Builders of handling machines and small gantries need a ready-made straight-line axis that they can bolt along a flat machine bed, fit with their own motor and load the same day. We sell it from a catalogue. The product is an enclosed linear axis: a flat carriage, driven along a closed body, that carries a tool plate held by M6 screws. Tool plates come off often and must return to the same place.

The axis works near machining, among dust, chips and splashes. Users must be able to grease it without opening it. It needs a home signal and an end signal at each end. If a stop fails with the full load on, the axis must remain usable.

We are a precision machine shop. We cannot grind anything longer than 300 mm, and our fitters have no time for shims or scraping.

| Need | Target or limit |
|---|---|
| Yearly volume | 1,000 |
| Stroke | 700 mm |
| Payload, lying level and centred | 900 kg (8,800 N) |
| Thrust | 2,600 N |
| Speed | at least 200 mm/s |
| Return to a position | within 0.05 mm |
| Life at full thrust | 1,000 km |
| Size without motor | 165 wide, 80 high, 1,300 mm long at most |
| Mass | 25 kg at most, for one person to lift |
| Customer's motor | NEMA 23, shaft 6.35 x 20.6 mm, 2.5 N m, up to 3,000 rpm |
| Signals | 24 V, customer's five-pole M12 cable |
| Surroundings | -10 to +60 °C, IP54 |
| Factory cost | €900 at most |

---

## What the loads ask

The level payload presses down with 8,800 N, or 2,200 N on each of four supports. The thrust of 2,600 N runs along the axis into one end. The third case is a failed stop. At 3,000 rpm the drive chosen below reaches 250 mm/s, so 900 kg brings ½ × 900 × 0.25² = 28 J to the end.

## Getting 2,600 N out of 2.5 N m

| Drive | Torque at full thrust | Verdict |
|---|---|---|
| Toothed belt, pulley radius 16 mm | 2,600 × 0.016 = 42 N m | needs a large gearbox |
| Plain screw, 5 mm lead, 30% efficient | 2.07 / 0.3 = 6.9 N m | too much, and it wears |
| Ball screw, 10 mm lead | 4.6 N m | too much |
| Ball screw, 5 mm lead, 90% efficient | 2.3 N m | chosen |

200 mm/s then needs 2,400 rpm. A 20 mm screw has a 17 mm root. Fixed at one end and supported at the other over 1,008 mm, it may turn at 15.1 × 10⁷ × 17 / 1,008² = 2,530 rpm with the usual 20% margin below whirl.

The cost aim picks a rolled screw over a ground one. A preloaded nut gives the repeatability. The price is a lead error of about 0.05 mm in 300 mm.

## Rails beside the screw, slots above the rails

Rails ground in house are ruled out by the 300 mm limit, so the guides are bought: two size 15 profile rails, 90 mm apart, with four low blocks. Size 20 blocks, 44 wide, would start at the same 28 mm from the screw. With a 1.5 mm gap and an 11.5 mm wall they make the axis 170 wide, over the limit.

The nut's flange reaches 54.5 mm above the underside. One central slot would put everything above it: 54.5, a bridge of 8, a cover of 3.5, 7 for lifting a seal and a 9 mm table make 82 mm. I use two slots instead, straight above the rails. Two necks of the carriage rise through them and carry the load down into the blocks. The table top comes to 70 mm.

The centre cover arches over the nut as a ridge of 31.5 mm radius, and the table has a tunnel for it.

## Keeping chips out of a moving slot

A bellows that folds to a sixth needs 700 / 5 = 140 mm at each end, where the carriage otherwise stops 29 mm from the plate. The axis would grow to about 1,360 mm. Steel strips add no length.

Each strip is 28 x 0.15 mm full-hard stainless, which is magnetic, so magnetic tape in the covers holds it flat. Acetal deflectors in the carriage lift it by 7 mm over a 50 mm radius. That bends it to 193,000 × 0.15 / (2 × 50) = 290 MPa, which is elastic for this temper. Leaf springs with felt pads lay it down again.

## One end fixed, one end free

A double-row 15 x 45 x 25 bearing in the drive plate takes thrust both ways. Rated 17.9 kN, it lasts (17.9 / 2.6)³ × 10⁶ turns × 5 mm = 1,630 km.

The idle bearing slides in its bore, with 1.5 mm of room. Over 40 K the aluminium outgrows the steel by 11 × 10⁻⁶ × 1,008 × 40 = 0.44 mm.

With no shims allowed, dowels set both end plates and the nut housing. The holes that set the fixed bearing and the nut have position zones of 0.025 mm where they are cut in one holding with their datums, and 0.04 mm otherwise.

## When the stop fails

The limit switches trip 14 mm before the bumpers. At 250 mm/s the load runs on 2.5 mm in 10 ms, and 2,600 N then stops 900 kg in about 11 mm. Only 0.5 mm is left, so the customer must confirm the 10 ms. Without braking, two polyurethane bumpers crush by 6 mm before steel pins catch the carriage. I estimate 35 J for the pair. A motor that still pushes adds 2,600 × 0.006 = 16 J to the 28 J, and the turning screw ½ × 9.6 × 10⁻⁵ × 314² = 5 J. That makes about 49 J, so the pins will be struck. The end plates therefore have class 10.9 screws. The bumpers must still become longer, to take all of this, the energy of the motor's rotor and 2.6 J more of its push for each millimetre of added crush before the pins are reached. Their length has to be worked out together with the screw's, which grows with them and so whirls at a lower speed.

## Pieces, materials and processes

| Piece | Material | Process and what it asks |
|---|---|---|
| Base profile, covers | 6063-T6 | extruded; all slots run lengthwise |
| Carriage body, top plate | 6061-T6 | extruded, then milled |
| End plates, coupling housing, nut housing | 6061-T6 | milled; seats cut in one holding with their datums where reach allows |
| Sealing strips | 301 spring stainless | slit coil, punched and cropped |
| Strip clamps | 304 stainless | laser-cut |
| Hold-down springs | 301 spring stainless | cut and formed from strip |
| Wipers | felt | die-cut |
| Deflectors, lids, bumpers | acetal, PA6-GF30, TPU | moulded; drafted and cored |
| Clamp ring, spacer | C45 steel | turned, blackened |
| Junction board | FR4 | etched |

The base section is about 2,400 mm², so it weighs 2,400 × 1,010 × 2.7 × 10⁻⁶ = 6.5 kg. In steel it would weigh 19 kg and take the axis past 25 kg.

Rails, blocks, screw, bearings, jaw coupling, rubber plugs, switches and connector are bought.

## Signals and grease

Three magnetic switches sit in slots in the trough floor, and magnets under the nut housing trip them. Their leads never move. They plug into a small board at the idle end, and one lead goes on to the M12 connector. More switches can be dropped into the flank slots from outside.

A nipple in each side of the carriage feeds two blocks and the nut.

## Building and opening it

1. Switches, rails, blocks and board go into the base.
2. Screw, nut housing and carriage body are joined outside, lowered onto the blocks and screwed down from above.
3. The drive plate with its bearing follows, then spacer and locknut.
4. Outer covers, idle plate, centre cover and strips close the body.
5. The table goes on with its springs and lids, then coupling, housing and plugs.

To reach a floor switch later, the strips are unclamped and the centre cover slides out.

The coupling housing has four sight holes and a key hole in its top, each shut by a ribbed rubber plug. A key hole in the side would cut through a screw counterbore that opens beside the motor's flange, and that would need a plug too. So the coupling's clamp screws face upward. To fit a motor, the plug over its hub is pulled out and pushed in again.

## Check against the brief

The model below still has the short bumpers; it can't be released until they are changed.

| Target | Verdict |
|---|---|
| 1,000 a year | served by own extrusions and moulds |
| Stroke 700 mm | met: 728 between bumpers, less 14 at each end |
| Payload 900 kg | wings met when centred and at steady speed: about 36 MPa, where 6061-T6 yields at 240; 2,200 N a block, to be checked against the maker's rating; braking a tall load adds to this and is to be tested |
| Thrust 2,600 N | to be tested: 2.3 of 2.5 N m leaves little for seal and preload friction; if their catalogue values pass 0.2 N m, the nut needs less preload |
| Speed 200 mm/s | met at 2,400 rpm with the present screw, to be worked out again for the longer one; 250 mm/s lies close to whirl and needs a test, and the customer's drive a cap at 2,530 rpm, or lower with the longer screw |
| Return within 0.05 mm | to be tested |
| Life 1,000 km | not shown: bearing 1,630 km before preload; 200 million turns ask for a nut of at least 2.6 × ∛200 = 15.2 kN, a rating still to be ordered; nut and blocks to be tested |
| Size | met: 150 x 70 x 1,137 mm with the connector; the longer bumpers will use part of the 163 mm left |
| Mass | met, as estimated: 6 kg for the ends and the 310 mm of body beyond the stroke, 14 kg a metre × 0.7 m of stroke and 2.6 kg of carriage make 18.4 kg |
| Motor fit | met: pilot 38.1, four M5 on a 47.14 square; the hub grips 11 mm of shaft |
| Signals | met: home and two limits on one M12 plug |
| -10 to +60 °C | float met; grease and tapes to be tested |
| IP54 | to be tested, for the covered body and for the coupling housing with a motor on: its five holes would leave it open, so each has a plug whose ribs are squeezed by 10.3 - 10 = 0.3 mm; gaps of 0.3 mm at the end plates and 0.6 mm under the carriage still need seals |
| Greasing while closed | met |
| Bolting to a flat bed | by toe-clamp grooves and nut slots; clamps for 2,600 N to be worked out |
| Tool plate returns | 18 M6 inserts and two 6 mm bores, which must still be toleranced H7 in the model; to be tested with the tool plate |
| Failed stop | not met as it stands: about 49 J against the bumpers' 35 J; to be tested with the longer ones |
| €900 | not costed, which must be done before release; rolled screw, bought guides and extrusions serve it |

Weak spots that stay open:

- The sight holes leave the coupling space open, so only the bearing's shields guard the screw there whenever the plugs are out.
- The centre cover is no step. I estimate that 100 N bends it by up to 4 mm, still to be tested. It must get a warning mark.
- The screw does not hold itself, so upright use needs a braked motor.
- Speeding up the screw itself takes 0.12 N m for each m/s². With 250 kg on, 2.5 N m gives about 7 m/s², less the motor's own inertia.

design.py (build123d, millimetres) builds the pieces and their assembly, and ends with product, the parts list, where each made piece names the folder of its shop programs. Its other words: bodies: what moves as one, the first standing still; joins: how the copies of a body hold; joints: a tree, each at 0 in the pose drawn; flexible: thin and springy; stops: copies that meet at the end of a range; couples: gears, screws, belts and cables; cables: drawn only; order: each copy with the way it comes from, and how far; show: about six seconds of the product at work; bends: pressed aside as the other moves; part_of: the larger machine; carries: the load of its use; yearly: how many are made in a year; spec: the ratings, loads, sizes and flows of such a product; drives: what moves each axis; tools: tool points with their payload; unit: two parts of one bought reducer or screw; tolerances: datums, sizes and fits that matter, by piece. Part 1 of 2:

FILE: design.py
"""Enclosed ball-screw linear axis, 150 wide, 700 stroke, 5 lead, sold without its motor.

x runs across the axis, y along it from the drive end of the profile, z up from its underside.
"""
import math

from build123d import *


# ---- Main sizes
WIDTH = 150
HALF = WIDTH / 2
LENGTH = 1010  # base profile
COVER_Z = 54  # top of the covers
TABLE_Z = 70  # top of the carriage
SCREW_Z = 32.5
LANE_X = 45  # rails, slots and sealing strips
STROKE = 700
OVERRUN = 14  # from each limit switch to its bumpers: 900 kg at 250 mm/s run on 2.5 in 10 ms, and 2600 N stop them in 10.9 more
CARRIAGE_Y = 838
LEAD = 5
LEAD_IN = 0.5  # chamfer of bores, spigots and outer edges
PIN_FIT = 0.02  # dowel holes are reamed this much under the pin where it is pressed in, and over it where it slips
POSITION, POSITION_RESET = 0.025, 0.04  # zones of the holes that set the screw's line: cut in one holding with their datums, and in another
SIDES = (1, -1)

# ---- Screws: pitch, tap drill, clearance hole, counterbore, head, key
PITCH = {3: 0.5, 4: 0.7, 5: 0.8, 6: 1, 8: 1.25, 16: 1.5}
TAP_DRILL = {3: 2.5, 4: 3.3, 5: 4.2, 6: 5, 8: 6.8, 16: 14.5}
CLEARANCE = {3: 3.4, 4: 4.5, 5: 5.5, 6: 6.6}
COUNTERBORE = {3: 6.2, 4: 7.5, 5: 9.5, 6: 11}
HEAD = {3: 5.5, 4: 7, 5: 8.5, 6: 10}
KEY = {3: 2.5, 4: 3, 5: 4, 6: 5}

# ---- Base profile
FLOOR_Z, BED_Z, WALL_Z = 9.5, 18, 51.5
TROUGH_X, WALL_X = 30.5, 63.5
TOE_X, TOE_Z, TOE_GROOVE_Z = 68.5, 3.5, 13.5
NUT_SLOT = (6.2, 1.8, 12, 6)  # mouth, lip, width, depth: slot 6 of 20 mm framing profiles, for its M4 drop-in hammer nuts 10 x 6
FOOT_SLOT_X, FLANK_SLOT_Z = 60, 40.5
SWITCH_SLOT = (5, 1.8, 7, 5.3)  # T-slot for cylinder switches, in the floor and in each flank
SWITCH_SLOT_X = (16, 26)
DOVETAIL_X, DOVETAIL_Z, DOVETAIL_ANGLE = (67.5, 70), 46.5, 15  # mouth, floor and inner flank of the groove for an outer cover's tongue
TONGUE_T = 2  # at its root
COVER_SET_Z, COVER_SET_PITCH, COVER_SET_COUNT = 48.5, 190, 6  # set screws in each flank wedge the tongue down
COVER_SETS = [(s, LENGTH / 2 + (k - (COVER_SET_COUNT - 1) / 2) * COVER_SET_PITCH) for s in SIDES for k in range(COVER_SET_COUNT)]
RELIEF_W, RELIEF_L, RELIEF_Z = 44, 10, 3  # room in the floor for the clamp ring
SEAT_Z, SEAT_W = 16, 16  # milled rail seats
END_SCREWS = [(s * x, z) for s in SIDES for x, z in ((68.5, 31), (51, 8.5))]
END_THREAD = (13, 16)  # depth tapped, depth drilled
END_DOWELS, END_DOWEL_D, END_DOWEL_L = [(s * 39, 8.5) for s in SIDES], 5, 12  # they set each bearing seat true to the rail seats
END_DOWEL_DEPTH = 7.5  # in the profile

# ---- Size 15 guides
RAIL_W, RAIL_H, RAIL_L = 15, 12.5, 1000
RAIL_PITCH, RAIL_HOLES, RAIL_SINK = 60, 17, 5.3
RAIL_THREAD = (10.5, 13)
RAIL_SCREWS = [(s * LANE_X, LENGTH / 2 + (k - (RAIL_HOLES - 1) / 2) * RAIL_PITCH) for s in SIDES for k in range(RAIL_HOLES)]
GUIDE_H, BLOCK_W, BLOCK_L, BLOCK_GRID, BLOCK_THREAD, BLOCK_Y = 24, 34, 40, 26, 6, 61
CAP_T, SEAL_T, CAP_THREAD, CAP_INSET = 7, 1, 6, 0.4
CAP_CHANNEL_W, CAP_CHANNEL_Z = 1.5, (7, 18)  # from the top port of an end cap to the balls on both flanks
CAP_SCREWS = [(s * 12, 13) for s in SIDES]
BLOCKS = [(s * LANE_X, e * BLOCK_Y) for s in SIDES for e in SIDES]
BLOCK_SCREWS = [(x + s * BLOCK_GRID / 2, y + e * BLOCK_GRID / 2) for x, y in BLOCKS for s in SIDES for e in SIDES]
SEAT_X = (LANE_X + (SEAT_W - RAIL_W) / 2, -LANE_X)  # the inner flank of the right seat is the rails' datum

# ---- Covers and sealing strips
RIDGE_R = 31.5
RIDGE_WALL = 1.5
EAVES_Z, EAVES_R, LEDGE_Z = 51.5, 3.5, 50  # undersides of the covers
LEDGE_X = 25  # the centre cover lies on the end plates from here outward
SLOT_W, COVER_PLAY = 19, 0.3
STRIP_W, STRIP_T = 28, 0.15
GROOVE_FROM, GROOVE_TO, GROOVE_Z = 17.5, 20, 53.5  # drip grooves, from the middle of each strip
STRIP_Z = GROOVE_Z - STRIP_T
TAPE_W, TAPE_T, TAPE_GROOVE, TAPE_X = 3, 1.5, 3.2, 12.1  # magnetic strips, from the middle of each strip
TAPE_Z = STRIP_Z - TAPE_T - 0.1
COVER_L = LENGTH - 2 * COVER_PLAY
SKIM_W, SKIM_L, SKIM_R, SKIM_OUT = 8, 18, 2.5, 3  # flats on the centre cover under the strip clamps, level with the strips' lands
LIFT, RAMP_R, RAMP_ANGLE, CREST_Y = 7, 50, 15, 89  # the strip's way through the carriage
RAMP_FLAT = (LIFT - (2 * RAMP_R + STRIP_T) * (1 - math.cos(math.radians(RAMP_ANGLE)))) / math.sin(math.radians(RAMP_ANGLE))
RAMP_RUN = (2 * RAMP_R + STRIP_T) * math.sin(math.radians(RAMP_ANGLE)) + RAMP_FLAT * math.cos(math.radians(RAMP_ANGLE))
CLAMP_L, CLAMP_W, CLAMP_T, CLAMP_Y, CLAMP_PITCH = 40, 10, 1.5, 8, 33
STRIP_END = CLAMP_Y + CLAMP_W / 2
STRIP_PIN_D, STRIP_PIN_L, STRIP_PIN_HOLE, STRIP_PIN_SLOT = 3, 8, 3.2, 5
STRIP_PIN_Z = 47.5  # foot of the pin
CLAMP_THREAD = (9.5, 11.5)
STRIP_RAMP = [(RAMP_ANGLE, RAMP_R), RAMP_FLAT, (-RAMP_ANGLE, RAMP_R)]
STRIP_LEGS = [STRIP_END + CARRIAGE_Y - CREST_Y - RAMP_RUN, *STRIP_RAMP, 2 * CREST_Y, *STRIP_RAMP[::-1], LENGTH + STRIP_END - CARRIAGE_Y - CREST_Y - RAMP_RUN]
CLAMP_SCREW_X = [s * LANE_X + e * CLAMP_PITCH / 2 for s in SIDES for e in SIDES]
COVER_SCREWS = [(s * (LANE_X - CLAMP_PITCH / 2), e * (LENGTH / 2 + CLAMP_Y)) for s in SIDES for e in SIDES]

# ---- End plates
PLATE_T = 15
PLATE_Z = 0.5  # plates and housing stand clear of the mounting face
NOTCH_X, NOTCH_H = 72, 9
NOTCH_R = 2.2  # inside corners of the notches
SHOULDER_CHAMFER, FOOT_CHAMFER = 2, 2.5
END_SINK = 5.4
BUMPER_X, BUMPER_Z, BUMPER_HOLE = 52, 42.5, 4.5
BUMPER_NECK, BUMPER_NECK_L = 3.5, 4  # the step that a bumper's barb catches behind
STEM_D, STEM_L = BUMPER_NECK - 0.3, BUMPER_NECK_L + 0.3  # room for the stem to swell as it is pushed, and for the barb to spring out
STEM_ROOT = 0.6  # this much of the stem fills the neck, centres the bumper and shuts the hole
BARB_D, BARB_T, BARB_L, BARB_LAND = 4.2, 2, 2.5, 0.5  # an arrowhead, which spreads beside its flats on its way through the neck
BUMPER_W, BUMPER_H, BUMPER_L, BUMPER_R = 30, 10, 15, 3
BUMPER_MID_X, BUMPER_PITCH, BUMPER_CORE = 46, 10, 3  # three holes along it; the innermost takes the stop pin
BUMPER_CRUSH = 6  # two bumpers take about 35 J before the carriage meets the stop pins, with its lid 2 short of the clamp screws
STOP_X, STOP_D, STOP_L = BUMPER_MID_X - BUMPER_PITCH, 5, 16
STOP_DEPTH = STOP_L - (BUMPER_L - BUMPER_CRUSH)
PIN_TIP = 0.5  # the reamer stops this far above the floor of a pin's hole, where the pin's chamfer lies
BOSS_L = 13
BOSS_W, BOSS_CORNER = 66, 4
BOSS_Y = -PLATE_T - BOSS_L
REGISTER_D = 41  # centres the coupling housing; its step to the bearing seat is the bearing's shoulder
IDLE_BORE_DEPTH = 13.5  # leaves the screw 1.5 to float in
CONNECTOR_X, CONNECTOR_Z, CONNECTOR_THREAD, CONNECTOR_TAIL = -19, 13, 16, 10  # behind the main socket, so that its lead doesn't cross the screw
STEP_X = LANE_X - SLOT_W / 2 + COVER_PLAY  # the strip's seat on an end plate begins here
SHOULDER_X = LANE_X + CLAMP_L / 2 + 0.5  # and ends here

# ---- Ball screw 20 x 5 with DIN 69051 form B nut, and its bearings
SCREW_D, ROOT_D, BALL_D = 20, 17, 3.2
JOURNAL_D, STUB_D, IDLE_JOURNAL_D = 15, 12, 12
FIXED_D, FIXED_W = 45, 25  # ZKLN 1545: rated 17.9 kN each way, 1600 km at the full thrust
FLOATING_D, FLOATING_W = 32, 10  # 6201
SHOULDER_Y, TRACK_Y, FLOATING_Y = 1, 10, LENGTH - 1
JOURNAL_PRESS = 0.01  # m5 seat of the floating bearing
BEARING_Y = SHOULDER_Y - FIXED_W
SPACER_D, SPACER_BORE, SPACER_L = 20, 15.1, 4
LOCKNUT_L = 8.3
LOCK_THREAD_Y, STUB_Y = (-38, -26), -58
CLIP_D, CLIP_T = 8, 1
RING_D, RING_BORE, RING_T, RING_RIM, RING_PCD = 58, 35, 4, 0.8, 52
RING_RECESS_D = FIXED_D + 0.1
RING_SCREWS = [(RING_PCD / 2 * math.cos(math.radians(a)), RING_PCD / 2 * math.sin(math.radians(a))) for a in range(0, 360, 60)]
RING_THREAD = (8, 10)
NUT_D, NUT_L, FLANGE_D, FLANGE_FLATS, FLANGE_T, FLANGE_PCD = 36, 41, 58, 44, 10, 47
NUT_SCREWS = [(s * FLANGE_PCD / 2 * math.cos(math.radians(a)), FLANGE_PCD / 2 * math.sin(math.radians(a))) for s in SIDES for a in (-45, 0, 45)]
NUT_THREAD = (12, 15)

# ---- Coupling housing
HOUSING_W, HOUSING_H, HOUSING_L = 85, 64, 70
HOUSING_TOP = PLATE_Z + HOUSING_H
HOUSING_CHAMFERS = (3, 4.5)  # upper and lower corners
MOTOR_PILOT, MOTOR_GRID, MOTOR_SEAT = 38.1, 47.14, 57  # NEMA 23
MOTOR_SEAT_RISE = 0.3  # the seat stands proud, so that flanges of 56.4 to 60 all lie flat on it
MOTOR_THREAD = (12, 15)
MOTOR_SHAFT_D, MOTOR_SHAFT_L = 6.35, 20.6  # NEMA 23; a motor with an 8 or 9.525 shaft, up to 32 long, takes the hub with that bore
HOUSING_SCREWS = [(s * 25.5, SCREW_Z + e * 12) for s in SIDES for e in SIDES]
HOUSING_GRIP = 18  # under the heads of the long screws
HOUSING_THREAD = (13.5, 16)
SPIGOT_D, SPIGOT_L = REGISTER_D - 0.04, 2.5
ACCESS_D, ACCESS_X, ACCESS_Y = 10, 11, (-7.5, -40.5)  # sight holes over the locknut and the coupling's spider
ACCESS_DEPTH = 23
COUPLING_D, COUPLING_HUB, COUPLING_GAP = 32, 15.5, 14
COUPLING_GRIP = 11  # the slit length of a hub, which the motor's shaft fills
COUPLING_Y = BOSS_Y - HOUSING_L + MOTOR_SHAFT_L - COUPLING_GRIP + COUPLING_HUB + COUPLING_GAP / 2
PINCH_X, PINCH_Y, PINCH_Z = 11, 16.5, 4  # the hubs' clamp screws, from the coupling's middle
KEY_HOLE = (PINCH_X, COUPLING_Y - PINCH_Y - BOSS_Y)  # in the top, over the motor hub's clamp screw and clear of the housing screws' counterbores
MOTOR_SCREWS = [(s * MOTOR_GRID / 2, SCREW_Z + e * MOTOR_GRID / 2) for s in SIDES for e in SIDES]
ACCESS_HOLES = [*[(s * ACCESS_X, y) for s in SIDES for y in ACCESS_Y], KEY_HOLE]
PLUG_HEAD_D, PLUG_HEAD_T, PLUG_STEM_D, PLUG_RIB_D, PLUG_L = 13, 1.5, 9.6, 10.3, 8  # rubber plugs that shut these holes

# ---- Carriage, y from its middle
TABLE_L, TABLE_W, TABLE_CHAMFER = 220, 149, 1.5
TABLE_X = TABLE_W / 2
TABLE_RELIEF_W, TABLE_RELIEF = 35, 0.5  # the middle lies below the two mounting pads
TABLE_SCREWS = [(s * x, e * y) for s in SIDES for e in SIDES for x, y in ((68.5, 91), (68.5, 27.5), (25, 91), (25, 13))]
INSERTS = [(s * 65.5, e * 60) for s in SIDES for e in SIDES]
LOCATING_BORES = [BLOCK_SCREWS[0], BLOCK_SCREWS[-1]]
PAYLOAD_THREADS = BLOCK_SCREWS[1:-1]
LOCATING_D = 6
LOCATING_DEPTH = 7
INSERT_SINK, INSERT_RELIEF = 0.2, 4.5  # below the table; and room for long screws in the wings, under the four open inserts
BLIND_L, BLIND_THREAD, COLLAR_D, COLLAR_T = 8.5, 7.5, 9, 0.8  # steel inserts with a floor, so that neither screws nor dirt reach the strips beneath
SINK = 4.5  # counterbores of the M4 screws
RUN_GAP = 0.6  # between carriage and covers
WING_Z, DECK_Z = COVER_Z + RUN_GAP, 61
TUNNEL_R = RIDGE_R + RUN_GAP
BODY_L = LENGTH - STROKE - 2 * (OVERRUN + BUMPER_L)
PAD_Z = SEAT_Z + GUIDE_H
PAD_TOP, BRIDGE_Z, SHELF_Z = 48, 44, 47.5
PAD_X, WING_X, NECK_W = (LANE_X - BLOCK_W / 2, 62.6), 19, 17
WING_R = 2  # roots of the wings on the necks, which carry the payload's moments
RIB_X, RIB_Z = 23, 37  # shoulders against the inner flanks of the runner blocks
BLOCK_SEAT_L = 188  # beyond it the pads keep their full depth and meet the bumpers
CHANNEL_W, CHANNEL_Z = 29, 60  # the lifted strip runs here
BAY_Y, BAY_W, CORNER_R = 86, 30, 4.5  # bays for the deflectors
TABLE_DOWELS, TABLE_DOWEL_D, TABLE_DOWEL_L = [(68.5, -44), (-68.5, 44)], 4, 10
TABLE_DOWEL_DEPTH = 5.5
END_SCREW_Z, END_FACE_THREAD = 64, (8, 10)  # lid and spring screws in the ends of the top plate
TRAVEL = (BUMPER_L + BODY_L / 2 - CARRIAGE_Y, LENGTH - BUMPER_L - BODY_L / 2 - CARRIAGE_Y)

# ---- Nut housing
MOUNT_Y = (-16, 26)
RIB_GAP_Y = (MOUNT_Y[0] - 2.5, MOUNT_Y[1] + 2.5)
EAR_X, EAR_Z, EAR_R, CROWN_X = 54, 31, 8.5, 23
MOUNT_THREAD = 14
MOUNT_SCREWS = [(s * 32, y) for s in SIDES for y in (-8, 20)]
MOUNT_DOWELS, MOUNT_DOWEL_D, MOUNT_DOWEL_L = [(s * LANE_X, -8) for s in SIDES], 5, 12
MOUNT_DOWEL_DEPTH, MOUNT_DOWEL_SEAT = 6, MOUNT_DOWEL_D + PIN_FIT / 2  # in the carriage body
MAGNET_D, MAGNET_T, MAGNET_X, MAGNET_Y = 8, 3, sum(SWITCH_SLOT_X) / 2, 12
FLANK_MAGNET = (110, (RIB_Z + SHELF_Z) / 2)  # y and z in each side of the carriage body, facing the flank slots
MOUNT_Z = SCREW_Z - FLANGE_FLATS / 2

# ---- Grease passages
GALLERY_Z, GREASE_Y, GREASE_D = 50.5, 8, 2
NIPPLE_X, NIPPLE_Z, NIPPLE_BAY = 71, 57.4, 18
NIPPLE_DEPTH = NIPPLE_X - LANE_X + 2
NUT_GREASE_Z = 35.5
GALLERY_THREAD, EAR_THREAD = 7, 6
FEED_PORTS = [(x, math.copysign(BLOCK_Y - (BLOCK_L + CAP_T) / 2, y)) for x, y in BLOCKS]  # in the top of each block's inner end cap
NUT_PORTS = [(s * LANE_X, GREASE_Y) for s in SIDES]
ORING_BORE, ORING_CORD, ORING_SEAT_D, ORING_SEAT_DEPTH = 2.5, 1.5, 5.6, 1.2

# ---- Carriage lids and what they cover
LID_L, LID_TOP, LID_NOSE_TOP, LID_LIP_Z, LID_BROW = 28, 69.5, 68.5, 58, 3
LID_RAMP_X, LID_RAMP_W, LID_SCREW_X = 46, 30, 67.5
WALL, DRAFT, MOULD_R, LID_GRIP, LID_RIB = 2, 1, 0.6, 3, 1.2
DEFLECTOR_L, DEFLECTOR_W, DEFLECTOR_SCREW_Y = 29, 18, 14
GLIDE_W = 23  # over a deflector's toes, which carry the covers where they sag or are leant on
LINER_W, LINER_T, LINER_L = 25, 0.25, 200  # wear tape under the top plate, over the lifted strips and the ridge
LEAF_W, LEAF_T, LEAF_R, LEAF_REACH, LEAF_PITCH = 22, 0.3, 1.5, 24, 12
LEAF_TOP, LEAF_TAB, LEAF_ANGLE = 67, 6.2, 15
WIPER_L, WIPER_W, WIPER_T = 27, 5, 2
LEAF_DROP = LEAF_TOP - LEAF_TAB - GROOVE_Z - WIPER_T
LEAF_SIN, LEAF_COS = math.sin(math.radians(LEAF_ANGLE)), math.cos(math.radians(LEAF_ANGLE))
LEAF_ARM = (LEAF_DROP - (LEAF_R + LEAF_T)) / LEAF_SIN
LEAF_FOOT = LEAF_REACH - (LEAF_R + LEAF_T) - LEAF_ARM * LEAF_COS
LID_LEAN = LID_L * math.tan(math.radians(DRAFT))
DEFLECTOR_SCREWS = [(s * LANE_X, e * (BAY_Y + DEFLECTOR_SCREW_Y)) for s in SIDES for e in SIDES]
LEAF_LEGS = [LEAF_TAB, (90 - LEAF_ANGLE, LEAF_R), LEAF_ARM, (LEAF_ANGLE, LEAF_R), LEAF_FOOT]
LEAF_FREE = 7  # degrees of preload, for about 6 N on the strip
LEAF_SCREW_X = [s * LANE_X + e * LEAF_PITCH / 2 for s in SIDES for e in SIDES]
END_FACE_X = [LID_SCREW_X, *LEAF_SCREW_X, -LID_SCREW_X]

# ---- Switches: drive-end limit, home, idle-end limit
SWITCH_L, SWITCH_SCREW_Y, HOME_OFFSET = 24, -8, 20
SWITCH_REACH = 12  # a switch trips this far ahead of its magnet; it is set by sliding it in its slot
LIMIT_Y = [LENGTH / 2 + MAGNET_Y - e * (STROKE / 2 + SWITCH_REACH) for e in SIDES]
SWITCHES = [(SWITCH_SLOT_X[0], LIMIT_Y[0]), (-SWITCH_SLOT_X[0], LIMIT_Y[0] + HOME_OFFSET), (SWITCH_SLOT_X[1], LIMIT_Y[1])]
SWITCH_Z = FLOOR_Z - SWITCH_SLOT[3]
LEAD_Z, LEAD_RISE_Y = SWITCH_Z + 1.9, 910  # the leads leave their slots beyond the reach of the nut housing
SLOT_COVER_L = 700

# ---- Junction board with JST PH plugs, across the trough at the idle end
BOARD_W, BOARD_L, BOARD_T, BOARD_Y = 74, 22, 1.6, 976
BOARD_SCREWS, BOARD_HOLE, BOARD_THREAD = [(s * 33.5, 0) for s in SIDES], 3.2, (6, 8)
POLE_PITCH, POLE_HOLE = 2, 0.75
SOCKET_H, SOCKET_MOUTH, SOCKET_DEPTH, SOCKET_WALL, PLUG_BACK = 4.8, 6.25, 4.85, 0.5, 8.25  # mouth and back from the row of pins
LEAD_SOCKETS = [(x, SOCKET_MOUTH - BOARD_L / 2) for x in (14, -14, 23.5)]
MAIN_SOCKET = (-17, 5.5)  # top entry
UPRIGHT = Location((0, -2.95, -0.25)) * Rot(-90, 0, 0)  # stands a side-entry shell on its back, over the same pins
LOOP_R = 10  # the main lead's service loop

ALONG = (0, 1, 0)
UP_FROM = (Align.CENTER, Align.CENTER, Align.MIN)
DOWN_FROM = (Align.CENTER, Align.CENTER, Align.MAX)


# ---------------------------------------------------------------- sketches and features that recur
def outline(corners):
    """A sketch through corners (x, y), or (x, y, radius) where the corner is rounded."""
    points = [c[:2] for c in corners]
    if sum(a[0] * b[1] - b[0] * a[1] for a, b in zip(points, points[1:] + points[:1])) < 0:
        points.reverse()
    with BuildSketch() as sketch:
        Polygon(*points, align=None)
        for radius in sorted({c[2] for c in corners if len(c) > 2}):
            places = [c[:2] for c in corners if c[2:] == (radius,)]
            fillet([v for v in sketch.vertices() if any(math.dist((v.X, v.Y), p) < 1e-6 for p in places)], radius)
    return sketch.sketch


def symmetric(right):
    """The outline that has these corners on the right and their mirror images on the left."""
    return outline(right + [(-c[0], *c[1:]) for c in reversed(right)])


def across(y):
    """The cross-section plane at y, facing the motor."""
    return Plane.XZ.offset(-y)


def window(y, x0, x1, z0, z1):
    """An upright rectangle across the axis at y."""
    return across(y) * outline([(x0, z0), (x1, z0), (x1, z1), (x0, z1)])


def facing(point, normal):
    """A place on a face, with its z along the outward normal."""
    return Location(Plane(point, x_dir=(0, 1, 0) if normal[0] else (1, 0, 0), z_dir=normal))


def t_slot(sizes, mouth, run, inward):
    """Corners of a T-slot whose mouth lies on an edge that is followed in the direction run."""
    opening, lip, width, depth = sizes
    half = [(opening / 2, 0), (opening / 2, lip), (width / 2, lip), (width / 2, depth)]
    steps = [(-a, b) for a, b in half] + half[::-1]
    return [(mouth[0] + a * run[0] + b * inward[0], mouth[1] + a * run[1] + b * inward[1], 0.4) for a, b in steps]


def band(start, heading, thickness, legs):
    """Side view of bent strip, whose metal lies left of the way. A leg is a length, or a bend (angle, inner radius)."""
    point, way = Vector(*start), Vector(1, 0).rotate(Axis.Z, heading)
    with BuildSketch() as sketch:
        with BuildLine():
            Line(point, point + way.rotate(Axis.Z, 90) * thickness)
            for leg in legs:
                left = way.rotate(Axis.Z, 90)
                edges = (point, point + left * thickness)
                if isinstance(leg, tuple):
                    angle, radius = leg
                    centre = point + left * (radius + thickness if angle > 0 else -radius)
                    for p in edges:
                        ThreePointArc(*[centre + (p - centre).rotate(Axis.Z, angle * k / 2) for k in range(3)])
                    point, way = centre + (point - centre).rotate(Axis.Z, angle), way.rotate(Axis.Z, angle)
                else:
                    for p in edges:
                        Line(p, p + way * leg)
                    point += way * leg
            Line(point, point + way.rotate(Axis.Z, 90) * thickness)
        make_face()
    return sketch.sketch


def drilled(d, depth):
    """A hole into the face at each current location."""
    Cylinder(d / 2, depth, align=DOWN_FROM, mode=Mode.SUBTRACT)


def bored(d, depth, lead=LEAD_IN):
    """A hole with a lead-in chamfer."""
    drilled(d, depth)
    Cone(d / 2, d / 2 + lead, lead, align=DOWN_FROM, mode=Mode.SUBTRACT)


def tapped(size, thread, drill=None):
    """A metric thread, and the tap drill's hole beneath it if it is blind."""
    drilled(size, thread)
    if drill:
        drilled(TAP_DRILL[size], drill)


def counterbored(size, sink, depth):
    """A clearance hole with room for a socket head."""
    drilled(CLEARANCE[size], depth)
    drilled(COUNTERBORE[size], sink)


# ---------------------------------------------------------------- frame
def dovetail_x(z):
    """The slanted flank that an outer cover's tongue is wedged under."""
    return DOVETAIL_X[0] - (WALL_Z - z) * math.tan(math.radians(DOVETAIL_ANGLE))


def base_section():
    """The extruded trough: toe-clamp grooves, nut slots, switch slots and a dovetail groove for each outer cover."""
    inner, outer = DOVETAIL_X
    return symmetric([
        *t_slot(NUT_SLOT, (FOOT_SLOT_X, 0), (1, 0), (0, 1)),
        (HALF, 0, 1), (HALF, TOE_Z, 1), (TOE_X, TOE_Z, 1), (TOE_X, TOE_GROOVE_Z, 1), (HALF, TOE_GROOVE_Z, 1),
        *t_slot(SWITCH_SLOT, (HALF, FLANK_SLOT_Z), (0, 1), (-1, 0)),
        (HALF, WALL_Z, 0.4), (outer, WALL_Z, 0.4), (outer, DOVETAIL_Z, 0.4), (dovetail_x(DOVETAIL_Z), DOVETAIL_Z, 0.4), (inner, WALL_Z, 0.6), (WALL_X, WALL_Z, 0.4),
        (WALL_X, BED_Z, 1), (TROUGH_X, BED_Z, 1), (TROUGH_X, FLOOR_Z, 1),
        *[c for x in reversed(SWITCH_SLOT_X) for c in t_slot(SWITCH_SLOT, (x, FLOOR_Z), (-1, 0), (0, -1))],
    ])


def ring_relief():
    """The pocket in the floor at the drive end, from above."""
    with BuildSketch() as sketch:
        RectangleRounded(RELIEF_W, 2 * RELIEF_L, 6.5)
    return sketch.sketch


def make_base_profile():
    ends = ((0, -1), (LENGTH, 1))
    with BuildPart() as part:
        extrude(across(0) * base_section(), LENGTH, dir=ALONG)
        with Locations(*[(x, LENGTH / 2, SEAT_Z) for x in SEAT_X]):
            Box(SEAT_W, LENGTH, BED_Z - SEAT_Z, align=UP_FROM, mode=Mode.SUBTRACT)
        extrude(Plane.XY.offset(RELIEF_Z) * ring_relief(), FLOOR_Z - RELIEF_Z, mode=Mode.SUBTRACT)
        with Locations(*[(x, y, SEAT_Z) for x, y in RAIL_SCREWS]):
            tapped(4, *RAIL_THREAD)
        with Locations((0, BOARD_Y, BED_Z)), Locations(*BOARD_SCREWS):
            tapped(3, *BOARD_THREAD)
        with Locations(*[facing((x, y, z), (0, out, 0)) for y, out in ends for x, z in END_SCREWS]):
            tapped(5, *END_THREAD)
        with Locations(*[facing((x, y, z), (0, out, 0)) for y, out in ends for x, z in END_DOWELS]):
            bored(END_DOWEL_D + PIN_FIT, END_DOWEL_DEPTH, 0.3)
        with Locations(*[facing((s * HALF, y, COVER_SET_Z), (s, 0, 0)) for s, y in COVER_SETS]):
            tapped(3, HALF - DOVETAIL_X[1])
    return part.part


def ledge(side):
    """Corners of a cover's edge beside a slot, from below: land for the strip, groove for its magnet, drip groove."""
    slot, land = SLOT_W / 2, STRIP_W / 2 + 0.3
    near, far = TAPE_X - TAPE_GROOVE / 2, TAPE_X + TAPE_GROOVE / 2
    steps = [(slot, LEDGE_Z, 0.4), (slot, STRIP_Z, 0.4),
             (near, STRIP_Z), (near, TAPE_Z), (far, TAPE_Z), (far, STRIP_Z), (land, STRIP_Z), (land, COVER_Z, 0.4),
             (GROOVE_FROM, COVER_Z, 0.4), (GROOVE_FROM, GROOVE_Z), (GROOVE_TO, GROOVE_Z), (GROOVE_TO, COVER_Z, 0.4)]
    return [(LANE_X + side * c[0], *c[1:]) for c in steps]


def outer_cover_section():
    """It lies on the top of the wall; its tongue slides into the groove with 0.5 of play, which the set screws take up."""
    back, tip, inner = DOVETAIL_X[0] + TONGUE_T, DOVETAIL_Z + COVER_PLAY, WALL_X - 0.5
    return outline([
        *ledge(1), (HALF, COVER_Z, SHOULDER_CHAMFER), (HALF, WALL_Z, 0.4),
        (back, WALL_Z, 0.4), (back, tip, 0.4), (dovetail_x(tip), tip, 0.4), (DOVETAIL_X[0], WALL_Z, 0.4),
        (inner, WALL_Z, 0.4), (inner, LEDGE_Z, 0.4),
    ])


def make_outer_cover():
    with BuildPart() as part:
        extrude(across(0) * outer_cover_section(), COVER_L / 2, both=True)
    return part.part


def vault(radius, width, play=0.0):
    """A disc about the screw, blended into a bar that reaches up to the eaves of the centre cover."""
    with BuildSketch() as sketch:
        with Locations((0, SCREW_Z)):
            Circle(radius - play)
            Rectangle(width, 2 * (EAVES_Z - play - SCREW_Z))
        fillet([v for v in sketch.vertices() if abs(v.X) < width / 2 - 1], EAVES_R + play)
    return sketch.sketch


def centre_cover_section():
    with BuildSketch() as sketch:
        with Locations((0, SCREW_Z)):
            Circle(RIDGE_R)
        split(bisect_by=Plane((0, EAVES_Z, 0), z_dir=(0, 1, 0)))
        add(symmetric(ledge(-1)))
        add(vault(RIDGE_R - RIDGE_WALL, 2 * LEDGE_X), mode=Mode.SUBTRACT)
    return sketch.sketch


def clamp_flats():
    with BuildSketch() as sketch:
        with Locations(*[(x, y + math.copysign(SKIM_OUT, y)) for x, y in COVER_SCREWS]):
            RectangleRounded(SKIM_W, SKIM_L, SKIM_R)
    return sketch.sketch


def make_centre_cover():
    """It slides in through the carriage and over both end plates; the strip clamps press the strips' inner edges on it, and so hold it."""
    with BuildPart() as part:
        extrude(across(0) * centre_cover_section(), COVER_L / 2 + PLATE_T, both=True)
        extrude(Plane.XY.offset(STRIP_Z) * clamp_flats(), COVER_Z - STRIP_Z, mode=Mode.SUBTRACT)
        with Locations(*[(x, y, STRIP_Z) for x, y in COVER_SCREWS]):
            drilled(CLEARANCE[3], STRIP_Z - LEDGE_Z)
    return part.part


def make_sealing_strip():
    """Flat slit strip with rounded edges; the carriage's deflectors lift an elastic wave in it, which travels with them."""
    with BuildPart() as part:
        extrude(Plane.YZ * band((-STRIP_END, 0), 0, STRIP_T, STRIP_LEGS), STRIP_W / 2, both=True)
        with BuildSketch():
            with Locations((0, -CLAMP_Y)):
                Circle(STRIP_PIN_HOLE / 2)
            with Locations((0, LENGTH + CLAMP_Y)):
                SlotOverall(STRIP_PIN_SLOT, STRIP_PIN_HOLE, rotation=90)  # takes up the slack
        extrude(amount=STRIP_T, mode=Mode.SUBTRACT)
    return part.part


def make_strip_clamp():
    with BuildPart() as part:
        with BuildSketch():
            RectangleRounded(CLAMP_L, CLAMP_W, 1)
            Circle(STRIP_PIN_HOLE / 2, mode=Mode.SUBTRACT)
            with GridLocations(CLAMP_PITCH, 0, 2, 1):
                Circle(CLEARANCE[3] / 2, mode=Mode.SUBTRACT)
        extrude(amount=CLAMP_T)
    return part.part


def plate_outline():
    """Both end plates: notched for the flank slots and toe clamps, and arched to close the centre cover's ridge."""
    low, high = FLANK_SLOT_Z - NOTCH_H / 2, FLANK_SLOT_Z + NOTCH_H / 2
    with BuildSketch() as sketch:
        add(symmetric([
            (TOE_X - FOOT_CHAMFER, PLATE_Z), (TOE_X, PLATE_Z + FOOT_CHAMFER), (TOE_X, TOE_GROOVE_Z, NOTCH_R), (HALF, TOE_GROOVE_Z),
            (HALF, low), (NOTCH_X, low, NOTCH_R), (NOTCH_X, high, NOTCH_R), (HALF, high),
            (HALF, COVER_Z - SHOULDER_CHAMFER), (HALF - SHOULDER_CHAMFER, COVER_Z), (STEP_X, COVER_Z), (BOSS_W / 2, EAVES_Z - COVER_PLAY),
        ]))
        add(vault(RIDGE_R - RIDGE_WALL, BOSS_W, COVER_PLAY))
    return sketch.sketch


def boss_outline():
    with BuildSketch() as sketch:
        add(vault(RIDGE_R, BOSS_W))
        fillet([v for v in sketch.vertices() if abs(v.X) > BOSS_W / 2 - 1], BOSS_CORNER)
    return sketch.sketch


def ledge_seat(side):
    """The groove across an end plate for one ledge of the centre cover, from above."""
    inner, outer, past = side * (LEDGE_X - COVER_PLAY), side * STEP_X, NOTCH_R + COVER_PLAY
    return outline([(inner, past, NOTCH_R), (outer, past, NOTCH_R), (outer, -PLATE_T - past, NOTCH_R), (inner, -PLATE_T - past, NOTCH_R)])


def plate_pins():
    """The dowels and the stop pins in an end plate's inner face: places, diameter, depth. Both are driven home on a flat floor."""
    return (END_DOWELS, END_DOWEL_D, END_DOWEL_L / 2), ([(s * STOP_X, BUMPER_Z) for s in SIDES], STOP_D, STOP_DEPTH)


def end_plate(boss=False):
    """What both end plates share. The inner face is at y = 0."""
    with BuildPart() as part:
        extrude(across(0) * plate_outline(), PLATE_T)
        if boss:
            extrude(across(-PLATE_T) * boss_outline(), BOSS_L)
        with Locations(*[(s * (STEP_X + SHOULDER_X) / 2, -PLATE_T / 2, STRIP_Z) for s in SIDES]):
            Box(SHOULDER_X - STEP_X, PLATE_T, 1, align=UP_FROM, mode=Mode.SUBTRACT)
        for side in SIDES:
            extrude(Plane.XY.offset(LEDGE_Z) * ledge_seat(side), COVER_Z - LEDGE_Z, mode=Mode.SUBTRACT)
        with Locations(across(-PLATE_T)):
            with Locations(*END_SCREWS):
                counterbored(5, END_SINK, PLATE_T)
            with Locations(*[(s * BUMPER_X, BUMPER_Z) for s in SIDES]):
                drilled(BUMPER_HOLE, PLATE_T - BUMPER_NECK_L)
                drilled(BUMPER_NECK, PLATE_T)
        with Locations(*[(x, -CLAMP_Y, STRIP_Z) for x in CLAMP_SCREW_X]):
            tapped(3, *CLAMP_THREAD)
        with Locations(*[(s * LANE_X, -CLAMP_Y, STRIP_Z) for s in SIDES]):
            bored(STRIP_PIN_D - PIN_FIT, STRIP_Z - STRIP_PIN_Z + 1, 0.3)
        for places, d, depth in plate_pins():
            with Locations(*[facing((x, 0, z), ALONG) for x, z in places]):
                bored(d - PIN_FIT, depth - PIN_TIP, 0.3)
                drilled(d - 0.2, depth)
    return part.part


def make_drive_plate():
    with BuildPart() as part:
        add(end_plate(boss=True))
        with Locations(facing((0, 0, SCREW_Z), ALONG)):
            bored(FIXED_D, -BEARING_Y)  # H7 seat of the ZKLN 1545 bearing
            with Locations(*RING_SCREWS):
                tapped(3, *RING_THREAD)
        with Locations(across(BOSS_Y)):
            with Locations((0, SCREW_Z)):
                bored(REGISTER_D, BEARING_Y - BOSS_Y)
            with Locations(*HOUSING_SCREWS):
                tapped(6, *HOUSING_THREAD)
    return part.part


def make_idle_plate():
    with BuildPart() as part:
        add(end_plate())
        with Locations(facing((0, 0, SCREW_Z), ALONG)):
            bored(FLOATING_D, IDLE_BORE_DEPTH)  # H7 seat in which the 6201 bearing floats
        with Locations(across(-PLATE_T)), Locations((-CONNECTOR_X, CONNECTOR_Z)):
            tapped(CONNECTOR_THREAD, PLATE_T)  # M16 x 1.5 for the switch connector
    return part.part


def housing_outline():
    x, (upper, lower) = HOUSING_W / 2, HOUSING_CHAMFERS
    return symmetric([(x - lower, PLATE_Z), (x, PLATE_Z + lower), (x, HOUSING_TOP - upper), (x - upper, HOUSING_TOP)])


def motor_seat():
    with BuildSketch() as sketch:
        with Locations((0, SCREW_Z)):
            RectangleRounded(MOTOR_SEAT, MOTOR_SEAT, 2.5)
    return sketch.sketch


def make_coupling_housing():
    """Its rear face is at y = 0."""
    with BuildPart() as part:
        extrude(across(0) * housing_outline(), HOUSING_L - MOTOR_SEAT_RISE)
        chamfer(part.edges().group_by(Axis.Y)[0], LEAD_IN)
        with Locations(facing((0, 0, SCREW_Z), ALONG)):
            Cylinder(SPIGOT_D / 2, SPIGOT_L, align=UP_FROM)
        chamfer(part.edges().group_by(Axis.Y)[-1], LEAD_IN)
        extrude(across(-HOUSING_L) * motor_seat(), -MOTOR_SEAT_RISE)
        with Locations(across(-HOUSING_L)), Locations(*HOUSING_SCREWS):
            counterbored(6, HOUSING_L - HOUSING_GRIP, HOUSING_L)
        with Locations(across(-HOUSING_L)):
            with Locations((0, SCREW_Z)):
                bored(MOTOR_PILOT, HOUSING_L + SPIGOT_L)
            with Locations(*MOTOR_SCREWS):
                tapped(5, *MOTOR_THREAD)
        with Locations(*[(x, y, HOUSING_TOP) for x, y in ACCESS_HOLES]):
            bored(ACCESS_D, ACCESS_DEPTH, 0.3)
    return part.part


def make_clamp_ring():
    """Its recess centres on the fixed bearing; the floor of that, at z = 0, presses the outer ring against its shoulder."""
    bore, recess, rim, c = RING_BORE / 2, RING_RECESS_D / 2, RING_D / 2, 0.3
    with BuildPart() as part:
        revolve(Plane.XZ * outline([(bore, 0), (recess, 0), (recess, c - RING_RIM), (recess + c, -RING_RIM), (rim, -RING_RIM), (rim, RING_T), (bore, RING_T)]), Axis.Z)
        with Locations(*[(x, y, RING_T) for x, y in RING_SCREWS]):
            drilled(CLEARANCE[3], RING_T + RING_RIM)
    return part.part


def make_spacer():
    with BuildPart() as part:
        Cylinder(SPACER_D / 2, SPACER_L, align=UP_FROM)
        with Locations((0, 0, SPACER_L)):
            bored(SPACER_BORE, SPACER_L, 0.3)
    return part.part


def make_bumper():
    """A cored buffer of 98 Shore A on z = 0; the barb on its stem snaps behind the step in the end plate, and the stop pin keeps it level."""
    flare, middle = BUMPER_L * math.tan(math.radians(DRAFT)), BUMPER_MID_X - BUMPER_X
    neck, stem, barb, tip = BUMPER_NECK / 2, STEM_D / 2, BARB_D / 2, -STEM_L - BARB_L
    with BuildPart() as part:
        with BuildSketch(), Locations((middle, 0)):
            RectangleRounded(BUMPER_W, BUMPER_H, BUMPER_R)
        extrude(amount=BUMPER_L)
        for k, d in ((-1, STOP_D + 0.2), (0, BUMPER_CORE), (1, BUMPER_CORE)):
            with Locations((middle + k * BUMPER_PITCH, 0, 0)):
                Cone(d / 2, d / 2 + flare, BUMPER_L, align=UP_FROM, mode=Mode.SUBTRACT)
        revolve(Plane.XZ * outline([
            (0, tip), (neck - LEAD_IN, tip), (barb, -STEM_L - BARB_LAND), (barb, -STEM_L),
            (stem, -STEM_L), (stem, -STEM_ROOT - LEAD_IN), (neck, -STEM_ROOT), (neck, 0), (0, 0),
        ]), Axis.Z)
        with Locations(*[(0, s * (BARB_T + BARB_D) / 2, -STEM_L) for s in SIDES]):
            Box(BARB_D, BARB_D, BARB_L, align=DOWN_FROM, mode=Mode.SUBTRACT)
    return part.part


def make_junction_board():
    with BuildPart() as part:
        with BuildSketch():
            Rectangle(BOARD_W, BOARD_L)
            with Locations(*BOARD_SCREWS):
                Circle(BOARD_HOLE / 2, mode=Mode.SUBTRACT)
            for places, poles in ((LEAD_SOCKETS, 3), ([MAIN_SOCKET], 5)):
                with Locations(*places), GridLocations(POLE_PITCH, 0, poles, 1):
                    Circle(POLE_HOLE / 2, mode=Mode.SUBTRACT)
        extrude(amount=BOARD_T)
    return part.part


# ---------------------------------------------------------------- carriage
def carriage_section(stock=0.0):
    """Two pads for the runner blocks and a bridge; from each pad a neck rises through the slot and spreads under the lifted strip."""
    neck, channel, top = NECK_W / 2, CHANNEL_W / 2, DECK_Z + stock
    with BuildSketch() as sketch:
        add(symmetric([
            (RIB_X, BRIDGE_Z, 1), (RIB_X, RIB_Z, 1), (PAD_X[1], RIB_Z, 0.4),
            (PAD_X[1], PAD_TOP, 0.4), (LANE_X + neck, PAD_TOP, 0.4), (LANE_X + neck, WING_Z, WING_R),
            (TABLE_X, WING_Z, 0.4), (TABLE_X, top), (LANE_X + channel, top), (LANE_X + channel, CHANNEL_Z), (LANE_X - channel, CHANNEL_Z), (LANE_X - channel, top),
            (WING_X, top), (WING_X, WING_Z + 4.2), (WING_X + 4.5, WING_Z), (LANE_X - neck, WING_Z, WING_R), (LANE_X - neck, PAD_TOP, 0.4),
        ]))
        with Locations(*[(s * LANE_X, GALLERY_Z) for s in SIDES]):
            Circle(TAP_DRILL[5] / 2, mode=Mode.SUBTRACT)  # grease galleries
    return sketch.sketch


def block_seat(side):
    """The seat of two runner blocks in a pad, with its shoulder, from above."""
    shoulder, end = side * PAD_X[0], BLOCK_SEAT_L / 2
    return outline([(shoulder, -end, CORNER_R), (side * HALF, -end), (side * HALF, end), (shoulder, end, CORNER_R)])


def nut_window():
    """The opening in the bridge for the crown of the nut housing, the nut's flange and its screws."""
    crown, flange = CROWN_X + 1, FLANGE_D / 2 + 1
    front, step, rear = MOUNT_Y[0] - FLANGE_T - 10, MOUNT_Y[0] + 2.5, RIB_GAP_Y[1]
    return symmetric([(flange, front, CORNER_R), (flange, step, CORNER_R), (crown, step), (crown, rear, CORNER_R)])


def deck_plan(half_width):
    """What is left of the necks and wings, from above: as long as the top plate, with a bay for each deflector."""
    end, inner, outer = TABLE_L / 2, LANE_X - BAY_W / 2, LANE_X + BAY_W / 2
    rear = [(half_width, end), (outer, end), (outer, BAY_Y, CORNER_R), (inner, BAY_Y, CORNER_R), (inner, end)]
    return symmetric([(c[0], -c[1], *c[2:]) for c in reversed(rear)] + rear)


def nipple_bay(side):
    with BuildSketch() as sketch:
        with Locations((side * (NIPPLE_X + NIPPLE_BAY / 2), GREASE_Y)):
            RectangleRounded(NIPPLE_BAY, NIPPLE_BAY, CORNER_R)
    return sketch.sketch


def make_carriage_body():
    with BuildPart() as part:
        extrude(across(0) * carriage_section(), BODY_L / 2, both=True)
        with BuildSketch(Plane.XY.offset(SHELF_Z)):
            Rectangle(WIDTH, BODY_L)
            add(deck_plan(HALF), mode=Mode.SUBTRACT)
        extrude(amount=DECK_Z - SHELF_Z, mode=Mode.SUBTRACT)
        for side in SIDES:
            extrude(Plane.XY.offset(RIB_Z) * block_seat(side), PAD_Z - RIB_Z, mode=Mode.SUBTRACT)
            extrude(Plane.XY.offset(RIB_Z + LEAD_IN) * block_seat(side), -LEAD_IN, taper=-45, mode=Mode.SUBTRACT)
        extrude(Plane.XY.offset(RIB_Z) * nut_window(), PAD_TOP - RIB_Z, mode=Mode.SUBTRACT)
        extrude(window(RIB_GAP_Y[0], -LANE_X, LANE_X, RIB_Z, PAD_Z), RIB_GAP_Y[1] - RIB_GAP_Y[0], dir=ALONG, mode=Mode.SUBTRACT)
        for side in SIDES:
            extrude(Plane.XY.offset(COVER_Z) * nipple_bay(side), DECK_Z - COVER_Z, mode=Mode.SUBTRACT)
        with Locations(Plane.XY.offset(DECK_Z)):
            with Locations(*BLOCK_SCREWS, *MOUNT_SCREWS):
                counterbored(4, DECK_Z - PAD_TOP + SINK, DECK_Z - PAD_Z)
            with Locations(*TABLE_SCREWS):
                tapped(4, DECK_Z - WING_Z)
            with Locations(*TABLE_DOWELS):
                bored(TABLE_DOWEL_D - PIN_FIT, DECK_Z - WING_Z, 0.3)
            with Locations(*INSERTS):
                drilled(CLEARANCE[6], INSERT_RELIEF)
        with Locations(*[facing((x, y, PAD_Z), (0, 0, -1)) for x, y in MOUNT_DOWELS]):
            bored(MOUNT_DOWEL_SEAT, MOUNT_DOWEL_DEPTH, 0.3)  # a push fit on the m6 pins, which back up the screws' grip against the thrust
        # grease goes from each nipple down to the gallery, and on to two runner blocks and the nut housing
        for ports, top in ((FEED_PORTS, GALLERY_Z), (NUT_PORTS, NIPPLE_Z)):
            with Locations(*[facing((x, y, PAD_Z), (0, 0, -1)) for x, y in ports]):
                drilled(GREASE_D, top - PAD_Z)
        with Locations(*[facing((s * NIPPLE_X, GREASE_Y, NIPPLE_Z), (s, 0, 0)) for s in SIDES]):
            tapped(3, EAR_THREAD, NIPPLE_DEPTH)
        with Locations(*[facing((s * LANE_X, e * BAY_Y, GALLERY_Z), (0, e, 0)) for s in SIDES for e in SIDES]):
            tapped(5, GALLERY_THREAD)
        with Locations(*[(x, y, SHELF_Z) for x, y in DEFLECTOR_SCREWS]):
            tapped(3, SHELF_Z - RIB_Z)
        with Locations(*[facing((s * PAD_X[1], *FLANK_MAGNET), (s, 0, 0)) for s in SIDES]):
            drilled(MAGNET_D + 0.1, MAGNET_T)
    return part.part


def top_plate_section(stock=0.0):
    """A flat bar with chamfered edges, two raised mounting pads and the tunnel for the centre cover's ridge."""
    pad, top = TABLE_RELIEF_W / 2, TABLE_Z + stock
    with BuildSketch() as sketch:
        add(symmetric([(TABLE_X, DECK_Z - stock), (TABLE_X, TABLE_Z - TABLE_CHAMFER), (TABLE_X - TABLE_CHAMFER - stock, top), (pad, top), (pad, TABLE_Z - TABLE_RELIEF, 0.4)]))
        with Locations((0, SCREW_Z)):
            Circle(TUNNEL_R, mode=Mode.SUBTRACT)
    return sketch.sketch


def make_top_plate():
    thickness, end = TABLE_Z - DECK_Z, TABLE_L / 2
    with BuildPart() as part:
        extrude(across(0) * top_plate_section(), end, both=True)
        side = symmetric([(end, DECK_Z), (end, TABLE_Z - TABLE_RELIEF), (end - TABLE_RELIEF, TABLE_Z)])  # chamfers the ends of the pads
        extrude(Plane.YZ * side, HALF, both=True, mode=Mode.INTERSECT)
        with Locations(Plane.XY.offset(TABLE_Z)):
            with Locations(*TABLE_SCREWS):
                counterbored(4, SINK, thickness)
            with Locations(*INSERTS):
                tapped(8, thickness)
            with Locations(*PAYLOAD_THREADS):
                tapped(8, thickness)
                drilled(COLLAR_D + 0.2, INSERT_SINK + COLLAR_T)
            with Locations(*LOCATING_BORES):
                bored(LOCATING_D, LOCATING_DEPTH, 0.3)
                drilled(LOCATING_D - 0.2, LOCATING_DEPTH + 0.6)
        with Locations(*[facing((x, y, DECK_Z), (0, 0, -1)) for x, y in TABLE_DOWELS]):
            bored(TABLE_DOWEL_D + PIN_FIT, TABLE_DOWEL_DEPTH, 0.3)
        with Locations(*[facing((x, e * end, END_SCREW_Z), (0, e, 0)) for x in END_FACE_X for e in SIDES]):
            tapped(3, *END_FACE_THREAD)
    return part.part


def nut_housing_section():
    """A block round the nut with two ears under the carriage's pads; its crown clears the ridge as the nut's flange does."""
    side, top = FLANGE_D / 2, SCREW_Z + FLANGE_FLATS / 2
    return symmetric([
        (side, MOUNT_Z, 2), (side, EAR_Z, EAR_R), (EAR_X, EAR_Z), (EAR_X, PAD_Z), (CROWN_X, PAD_Z), (CROWN_X, top - 4.5), (CROWN_X - 4.5, top),
    ])


def make_nut_housing():
    length = MOUNT_Y[1] - MOUNT_Y[0]
    with BuildPart() as part:
        extrude(across(MOUNT_Y[0]) * nut_housing_section(), length, dir=ALONG)
        with Locations(across(MOUNT_Y[0])), Locations((0, SCREW_Z)):
            bored(NUT_D, length)
            with Locations(*NUT_SCREWS):
                tapped(6, *NUT_THREAD)
        with Locations(Plane.XY.offset(PAD_Z)):
            with Locations(*MOUNT_SCREWS):
                tapped(4, MOUNT_THREAD)
            with Locations(*MOUNT_DOWELS):
                bored(MOUNT_DOWEL_D - PIN_FIT, PAD_Z - EAR_Z, 0.3)
            with Locations(*NUT_PORTS):
                drilled(ORING_SEAT_D, ORING_SEAT_DEPTH)
                drilled(GREASE_D, PAD_Z - NUT_GREASE_Z)
        with Locations(*[facing((s * EAR_X, GREASE_Y, NUT_GREASE_Z), (s, 0, 0)) for s in SIDES]):
            tapped(4, EAR_THREAD, EAR_X - NUT_D / 2 + 1.5)
        with Locations(*[facing((s * MAGNET_X, MAGNET_Y, MOUNT_Z), (0, 0, -1)) for s in SIDES]):
            drilled(MAGNET_D + 0.1, MAGNET_T)
    return part.part


def ramp_side(lower):
    """Side view of all that lies this far or further below the lifted strip, from the deflector's back at y = 0."""
    crest, top, radius = CREST_Y - BAY_Y, STRIP_Z + LIFT - SHELF_Z - lower, RAMP_R - lower
    with BuildSketch(Plane.YZ) as sketch:
        with BuildLine():
            curve = JernArc((crest, top), (1, 0), radius, -RAMP_ANGLE)
            slope = PolarLine(curve @ 1, DEFLECTOR_L / 2, -RAMP_ANGLE)
            Polyline(slope @ 1, ((slope @ 1).X, 0), (0, 0), (0, top), (crest, top))
        make_face()
    return sketch.sketch


def ramp_block(inset):
    """The deflector's drafted outside, or with an inset the room within its walls."""
    with BuildPart() as part:
        with BuildSketch():
            with Locations((0, DEFLECTOR_L / 2)):
                RectangleRounded(DEFLECTOR_W - 2 * inset, DEFLECTOR_L - 2 * inset, 3 - inset)
        extrude(amount=DECK_Z - SHELF_Z, taper=DRAFT)
        extrude(ramp_side(inset), DEFLECTOR_W, both=True, mode=Mode.INTERSECT)
        if inset:
            roof = [e for f in part.faces() if f.normal_at().Z > 0.5 for e in f.edges()]
            fillet([e for e in roof if roof.count(e) == 1], MOULD_R)
    return part.part

def make_deflector():
    height = DECK_Z - SHELF_Z
    flare, well = height * math.tan(math.radians(DRAFT)), COUNTERBORE[3] / 2
    with BuildPart() as part:
        add(ramp_block(0))
        with BuildSketch(), Locations((0, DEFLECTOR_L / 2)):
            RectangleRounded(GLIDE_W, DEFLECTOR_L - 4 * WALL, WALL)
        extrude(amount=WALL, taper=DRAFT)
        add(ramp_block(WALL), mode=Mode.SUBTRACT)
        with Locations((0, DEFLECTOR_SCREW_Y, 0)):
            Cone(well + 1.5, well + 1.5 + flare, height, align=UP_FROM)
            Cylinder(CLEARANCE[3] / 2, WALL, align=UP_FROM, mode=Mode.SUBTRACT)
        extrude(ramp_side(0), DEFLECTOR_W, both=True, mode=Mode.INTERSECT)
        with Locations((0, DEFLECTOR_SCREW_Y, WALL)):
            Cone(well, well + flare, height, align=UP_FROM, mode=Mode.SUBTRACT)
    return part.part


def lid_outside():
    """The lid before it is cored out: drafted toward its nose, with a ramp over each strip, the tunnel and two screw wells."""
    def face(y, half, low, top):
        return across(y) * symmetric([(half, low), (half, top - TABLE_CHAMFER), (half - TABLE_CHAMFER, top)])

    with BuildPart() as part:
        loft([face(0, TABLE_X, WING_Z, LID_TOP), face(LID_L, TABLE_X - LID_LEAN, WING_Z + LID_LEAN, LID_NOSE_TOP)], ruled=True)
        with Locations(facing((0, 0, SCREW_Z), ALONG)):
            Cone(TUNNEL_R, TUNNEL_R + LID_LEAN, LID_L, align=UP_FROM, mode=Mode.SUBTRACT)
        for side in SIDES:
            x, half = side * LID_RAMP_X, LID_RAMP_W / 2
            loft([window(LID_BROW, x - half + LID_LEAN, x + half - LID_LEAN, LID_TOP, TABLE_Z), window(LID_L, x - half, x + half, LID_LIP_Z, TABLE_Z)], ruled=True, mode=Mode.SUBTRACT)
        with BuildSketch(across(LID_L)):
            with Locations(*[(s * LID_SCREW_X, END_SCREW_Z) for s in SIDES]):
                SlotOverall(9.5, 6.4)
        extrude(amount=LID_L - LID_GRIP, taper=DRAFT * 0.6, mode=Mode.SUBTRACT)
        with Locations(*[facing((s * LID_SCREW_X, LID_GRIP, END_SCREW_Z), ALONG) for s in SIDES]):
            drilled(CLEARANCE[3], LID_GRIP)
    return part.part


def lid_pocket(x, half, *roof):
    """A drafted pocket from the lid's back, open below, under a roof through the points (y, z)."""
    lean = LID_LEAN / LID_L
    with BuildPart() as part:
        loft([window(y, x - half + lean * y, x + half - lean * y, LEDGE_Z, z) for y, z in roof], ruled=True)
        corners = [e for e in part.edges() if e.center().Y > 0.1 and e.center().Z > LEDGE_Z + 1 and abs(e.center().Y - LID_BROW) > 0.1]
        fillet(corners, MOULD_R)
    return part.part


def make_carriage_lid():
    """Its open back, at y = 0, lies on the end of the top plate."""
    deep, lane = LID_L - WALL, STRIP_W / 2 + 1.5
    with BuildPart() as part:
        add(lid_outside())
        add(lid_pocket(0, LANE_X - lane - LID_RIB, (0, LID_TOP - WALL), (deep, LID_NOSE_TOP - WALL)), mode=Mode.SUBTRACT)
        for side in SIDES:
            add(lid_pocket(side * LANE_X, lane, (0, LID_TOP - WALL), (LID_BROW, LID_TOP - WALL - 0.2), (deep, LID_LIP_Z - 1.3)), mode=Mode.SUBTRACT)
            add(lid_pocket(side * LID_SCREW_X, 5, (0, END_SCREW_Z - 5), (deep, END_SCREW_Z - 5 - LID_LEAN)), mode=Mode.SUBTRACT)
    return part.part


def make_hold_down_spring():
    """Its tab lies on the end of the top plate at y = 0; its foot presses the wiper on the strip."""
    with BuildPart() as part:
        extrude(Plane.YZ * band((0, LEAF_TOP), -90, LEAF_T, LEAF_LEGS), LEAF_W / 2, both=True)
        with Locations(*[facing((s * LEAF_PITCH / 2, LEAF_T, END_SCREW_Z), ALONG) for s in SIDES]):
            drilled(CLEARANCE[3], LEAF_T)
    return part.part


def make_wiper():
    with BuildPart() as part:
        with BuildSketch():
            RectangleRounded(WIPER_L, WIPER_W, 1)
        extrude(amount=WIPER_T)
    return part.part


# ---------------------------------------------------------------- bought parts, to their catalogue sizes
def rail_section(play=0.0):
    side, waist, top, slant = RAIL_W / 2 + play, RAIL_W / 2 - 2 + play, RAIL_H + play, play * math.tan(math.pi / 8)
    return symmetric([(side - 0.5, 0), (side, 0.5), (side, 4 + slant), (waist, 6 + slant), (waist, 8 - slant), (side, 10 - slant), (side, top - 1), (side - 1, top)])


def make_rail():
    with BuildPart() as part:
        extrude(across(0) * rail_section(), RAIL_L / 2, both=True)
        with Locations((0, 0, RAIL_H)), GridLocations(0, RAIL_PITCH, 1, RAIL_HOLES):
            drilled(CLEARANCE[4], RAIL_H)
            drilled(7.5, RAIL_SINK)
    return part.part


def block_section(inset):
    """A runner block's section astride the rail; its caps and seals are set in a little."""
    half, top, low = BLOCK_W / 2 - inset, GUIDE_H - inset, 4.5
    with BuildSketch(across(0)) as sketch:
        add(symmetric([(half - 1, low), (half, low + 1), (half, top - 0.6), (half - 0.6, top)]))
        add(rail_section(0.03), mode=Mode.SUBTRACT)
    return sketch.sketch


def make_runner_block():
    with BuildPart() as part:
        extrude(block_section(0), BLOCK_L / 2, both=True)
        with Locations((0, 0, GUIDE_H)), GridLocations(BLOCK_GRID, BLOCK_GRID, 2, 2):
            tapped(4, BLOCK_THREAD)
        with Locations(*[facing((x, e * BLOCK_L / 2, z), (0, e, 0)) for x, z in CAP_SCREWS for e in SIDES]):
            tapped(3, CAP_THREAD)
    return part.part


def make_block_end_cap():
    """The cap that turns the balls round, with its end seal; its top grease port, in an O-ring's seat, comes closed."""
    (low, high), w, flank = CAP_CHANNEL_Z, CAP_CHANNEL_W, RAIL_W / 2 + 0.8
    with BuildPart() as part:
        extrude(block_section(CAP_INSET), CAP_T, dir=ALONG)
        extrude(block_section(1), CAP_T + SEAL_T, dir=ALONG)
        with Locations(across(0)), Locations(*CAP_SCREWS):
            drilled(CLEARANCE[3], CAP_T + SEAL_T)
        channel = symmetric([(flank, high - w), (flank, low + w), (flank - 3, low + w), (flank - 3, low), (flank + w, low), (flank + w, high)])
        extrude(across(0) * channel, (CAP_T + GREASE_D) / 2, dir=ALONG, mode=Mode.SUBTRACT)
        with Locations((0, CAP_T / 2, GUIDE_H)):
            drilled(ORING_SEAT_D, ORING_SEAT_DEPTH)
    return part.part


def make_block_feed_cap():
    """The same cap with its port pierced."""
    with BuildPart() as part:
        add(make_block_end_cap())
        with Locations((0, CAP_T / 2, GUIDE_H)):
            drilled(GREASE_D, GUIDE_H - CAP_CHANNEL_Z[1])
    return part.part
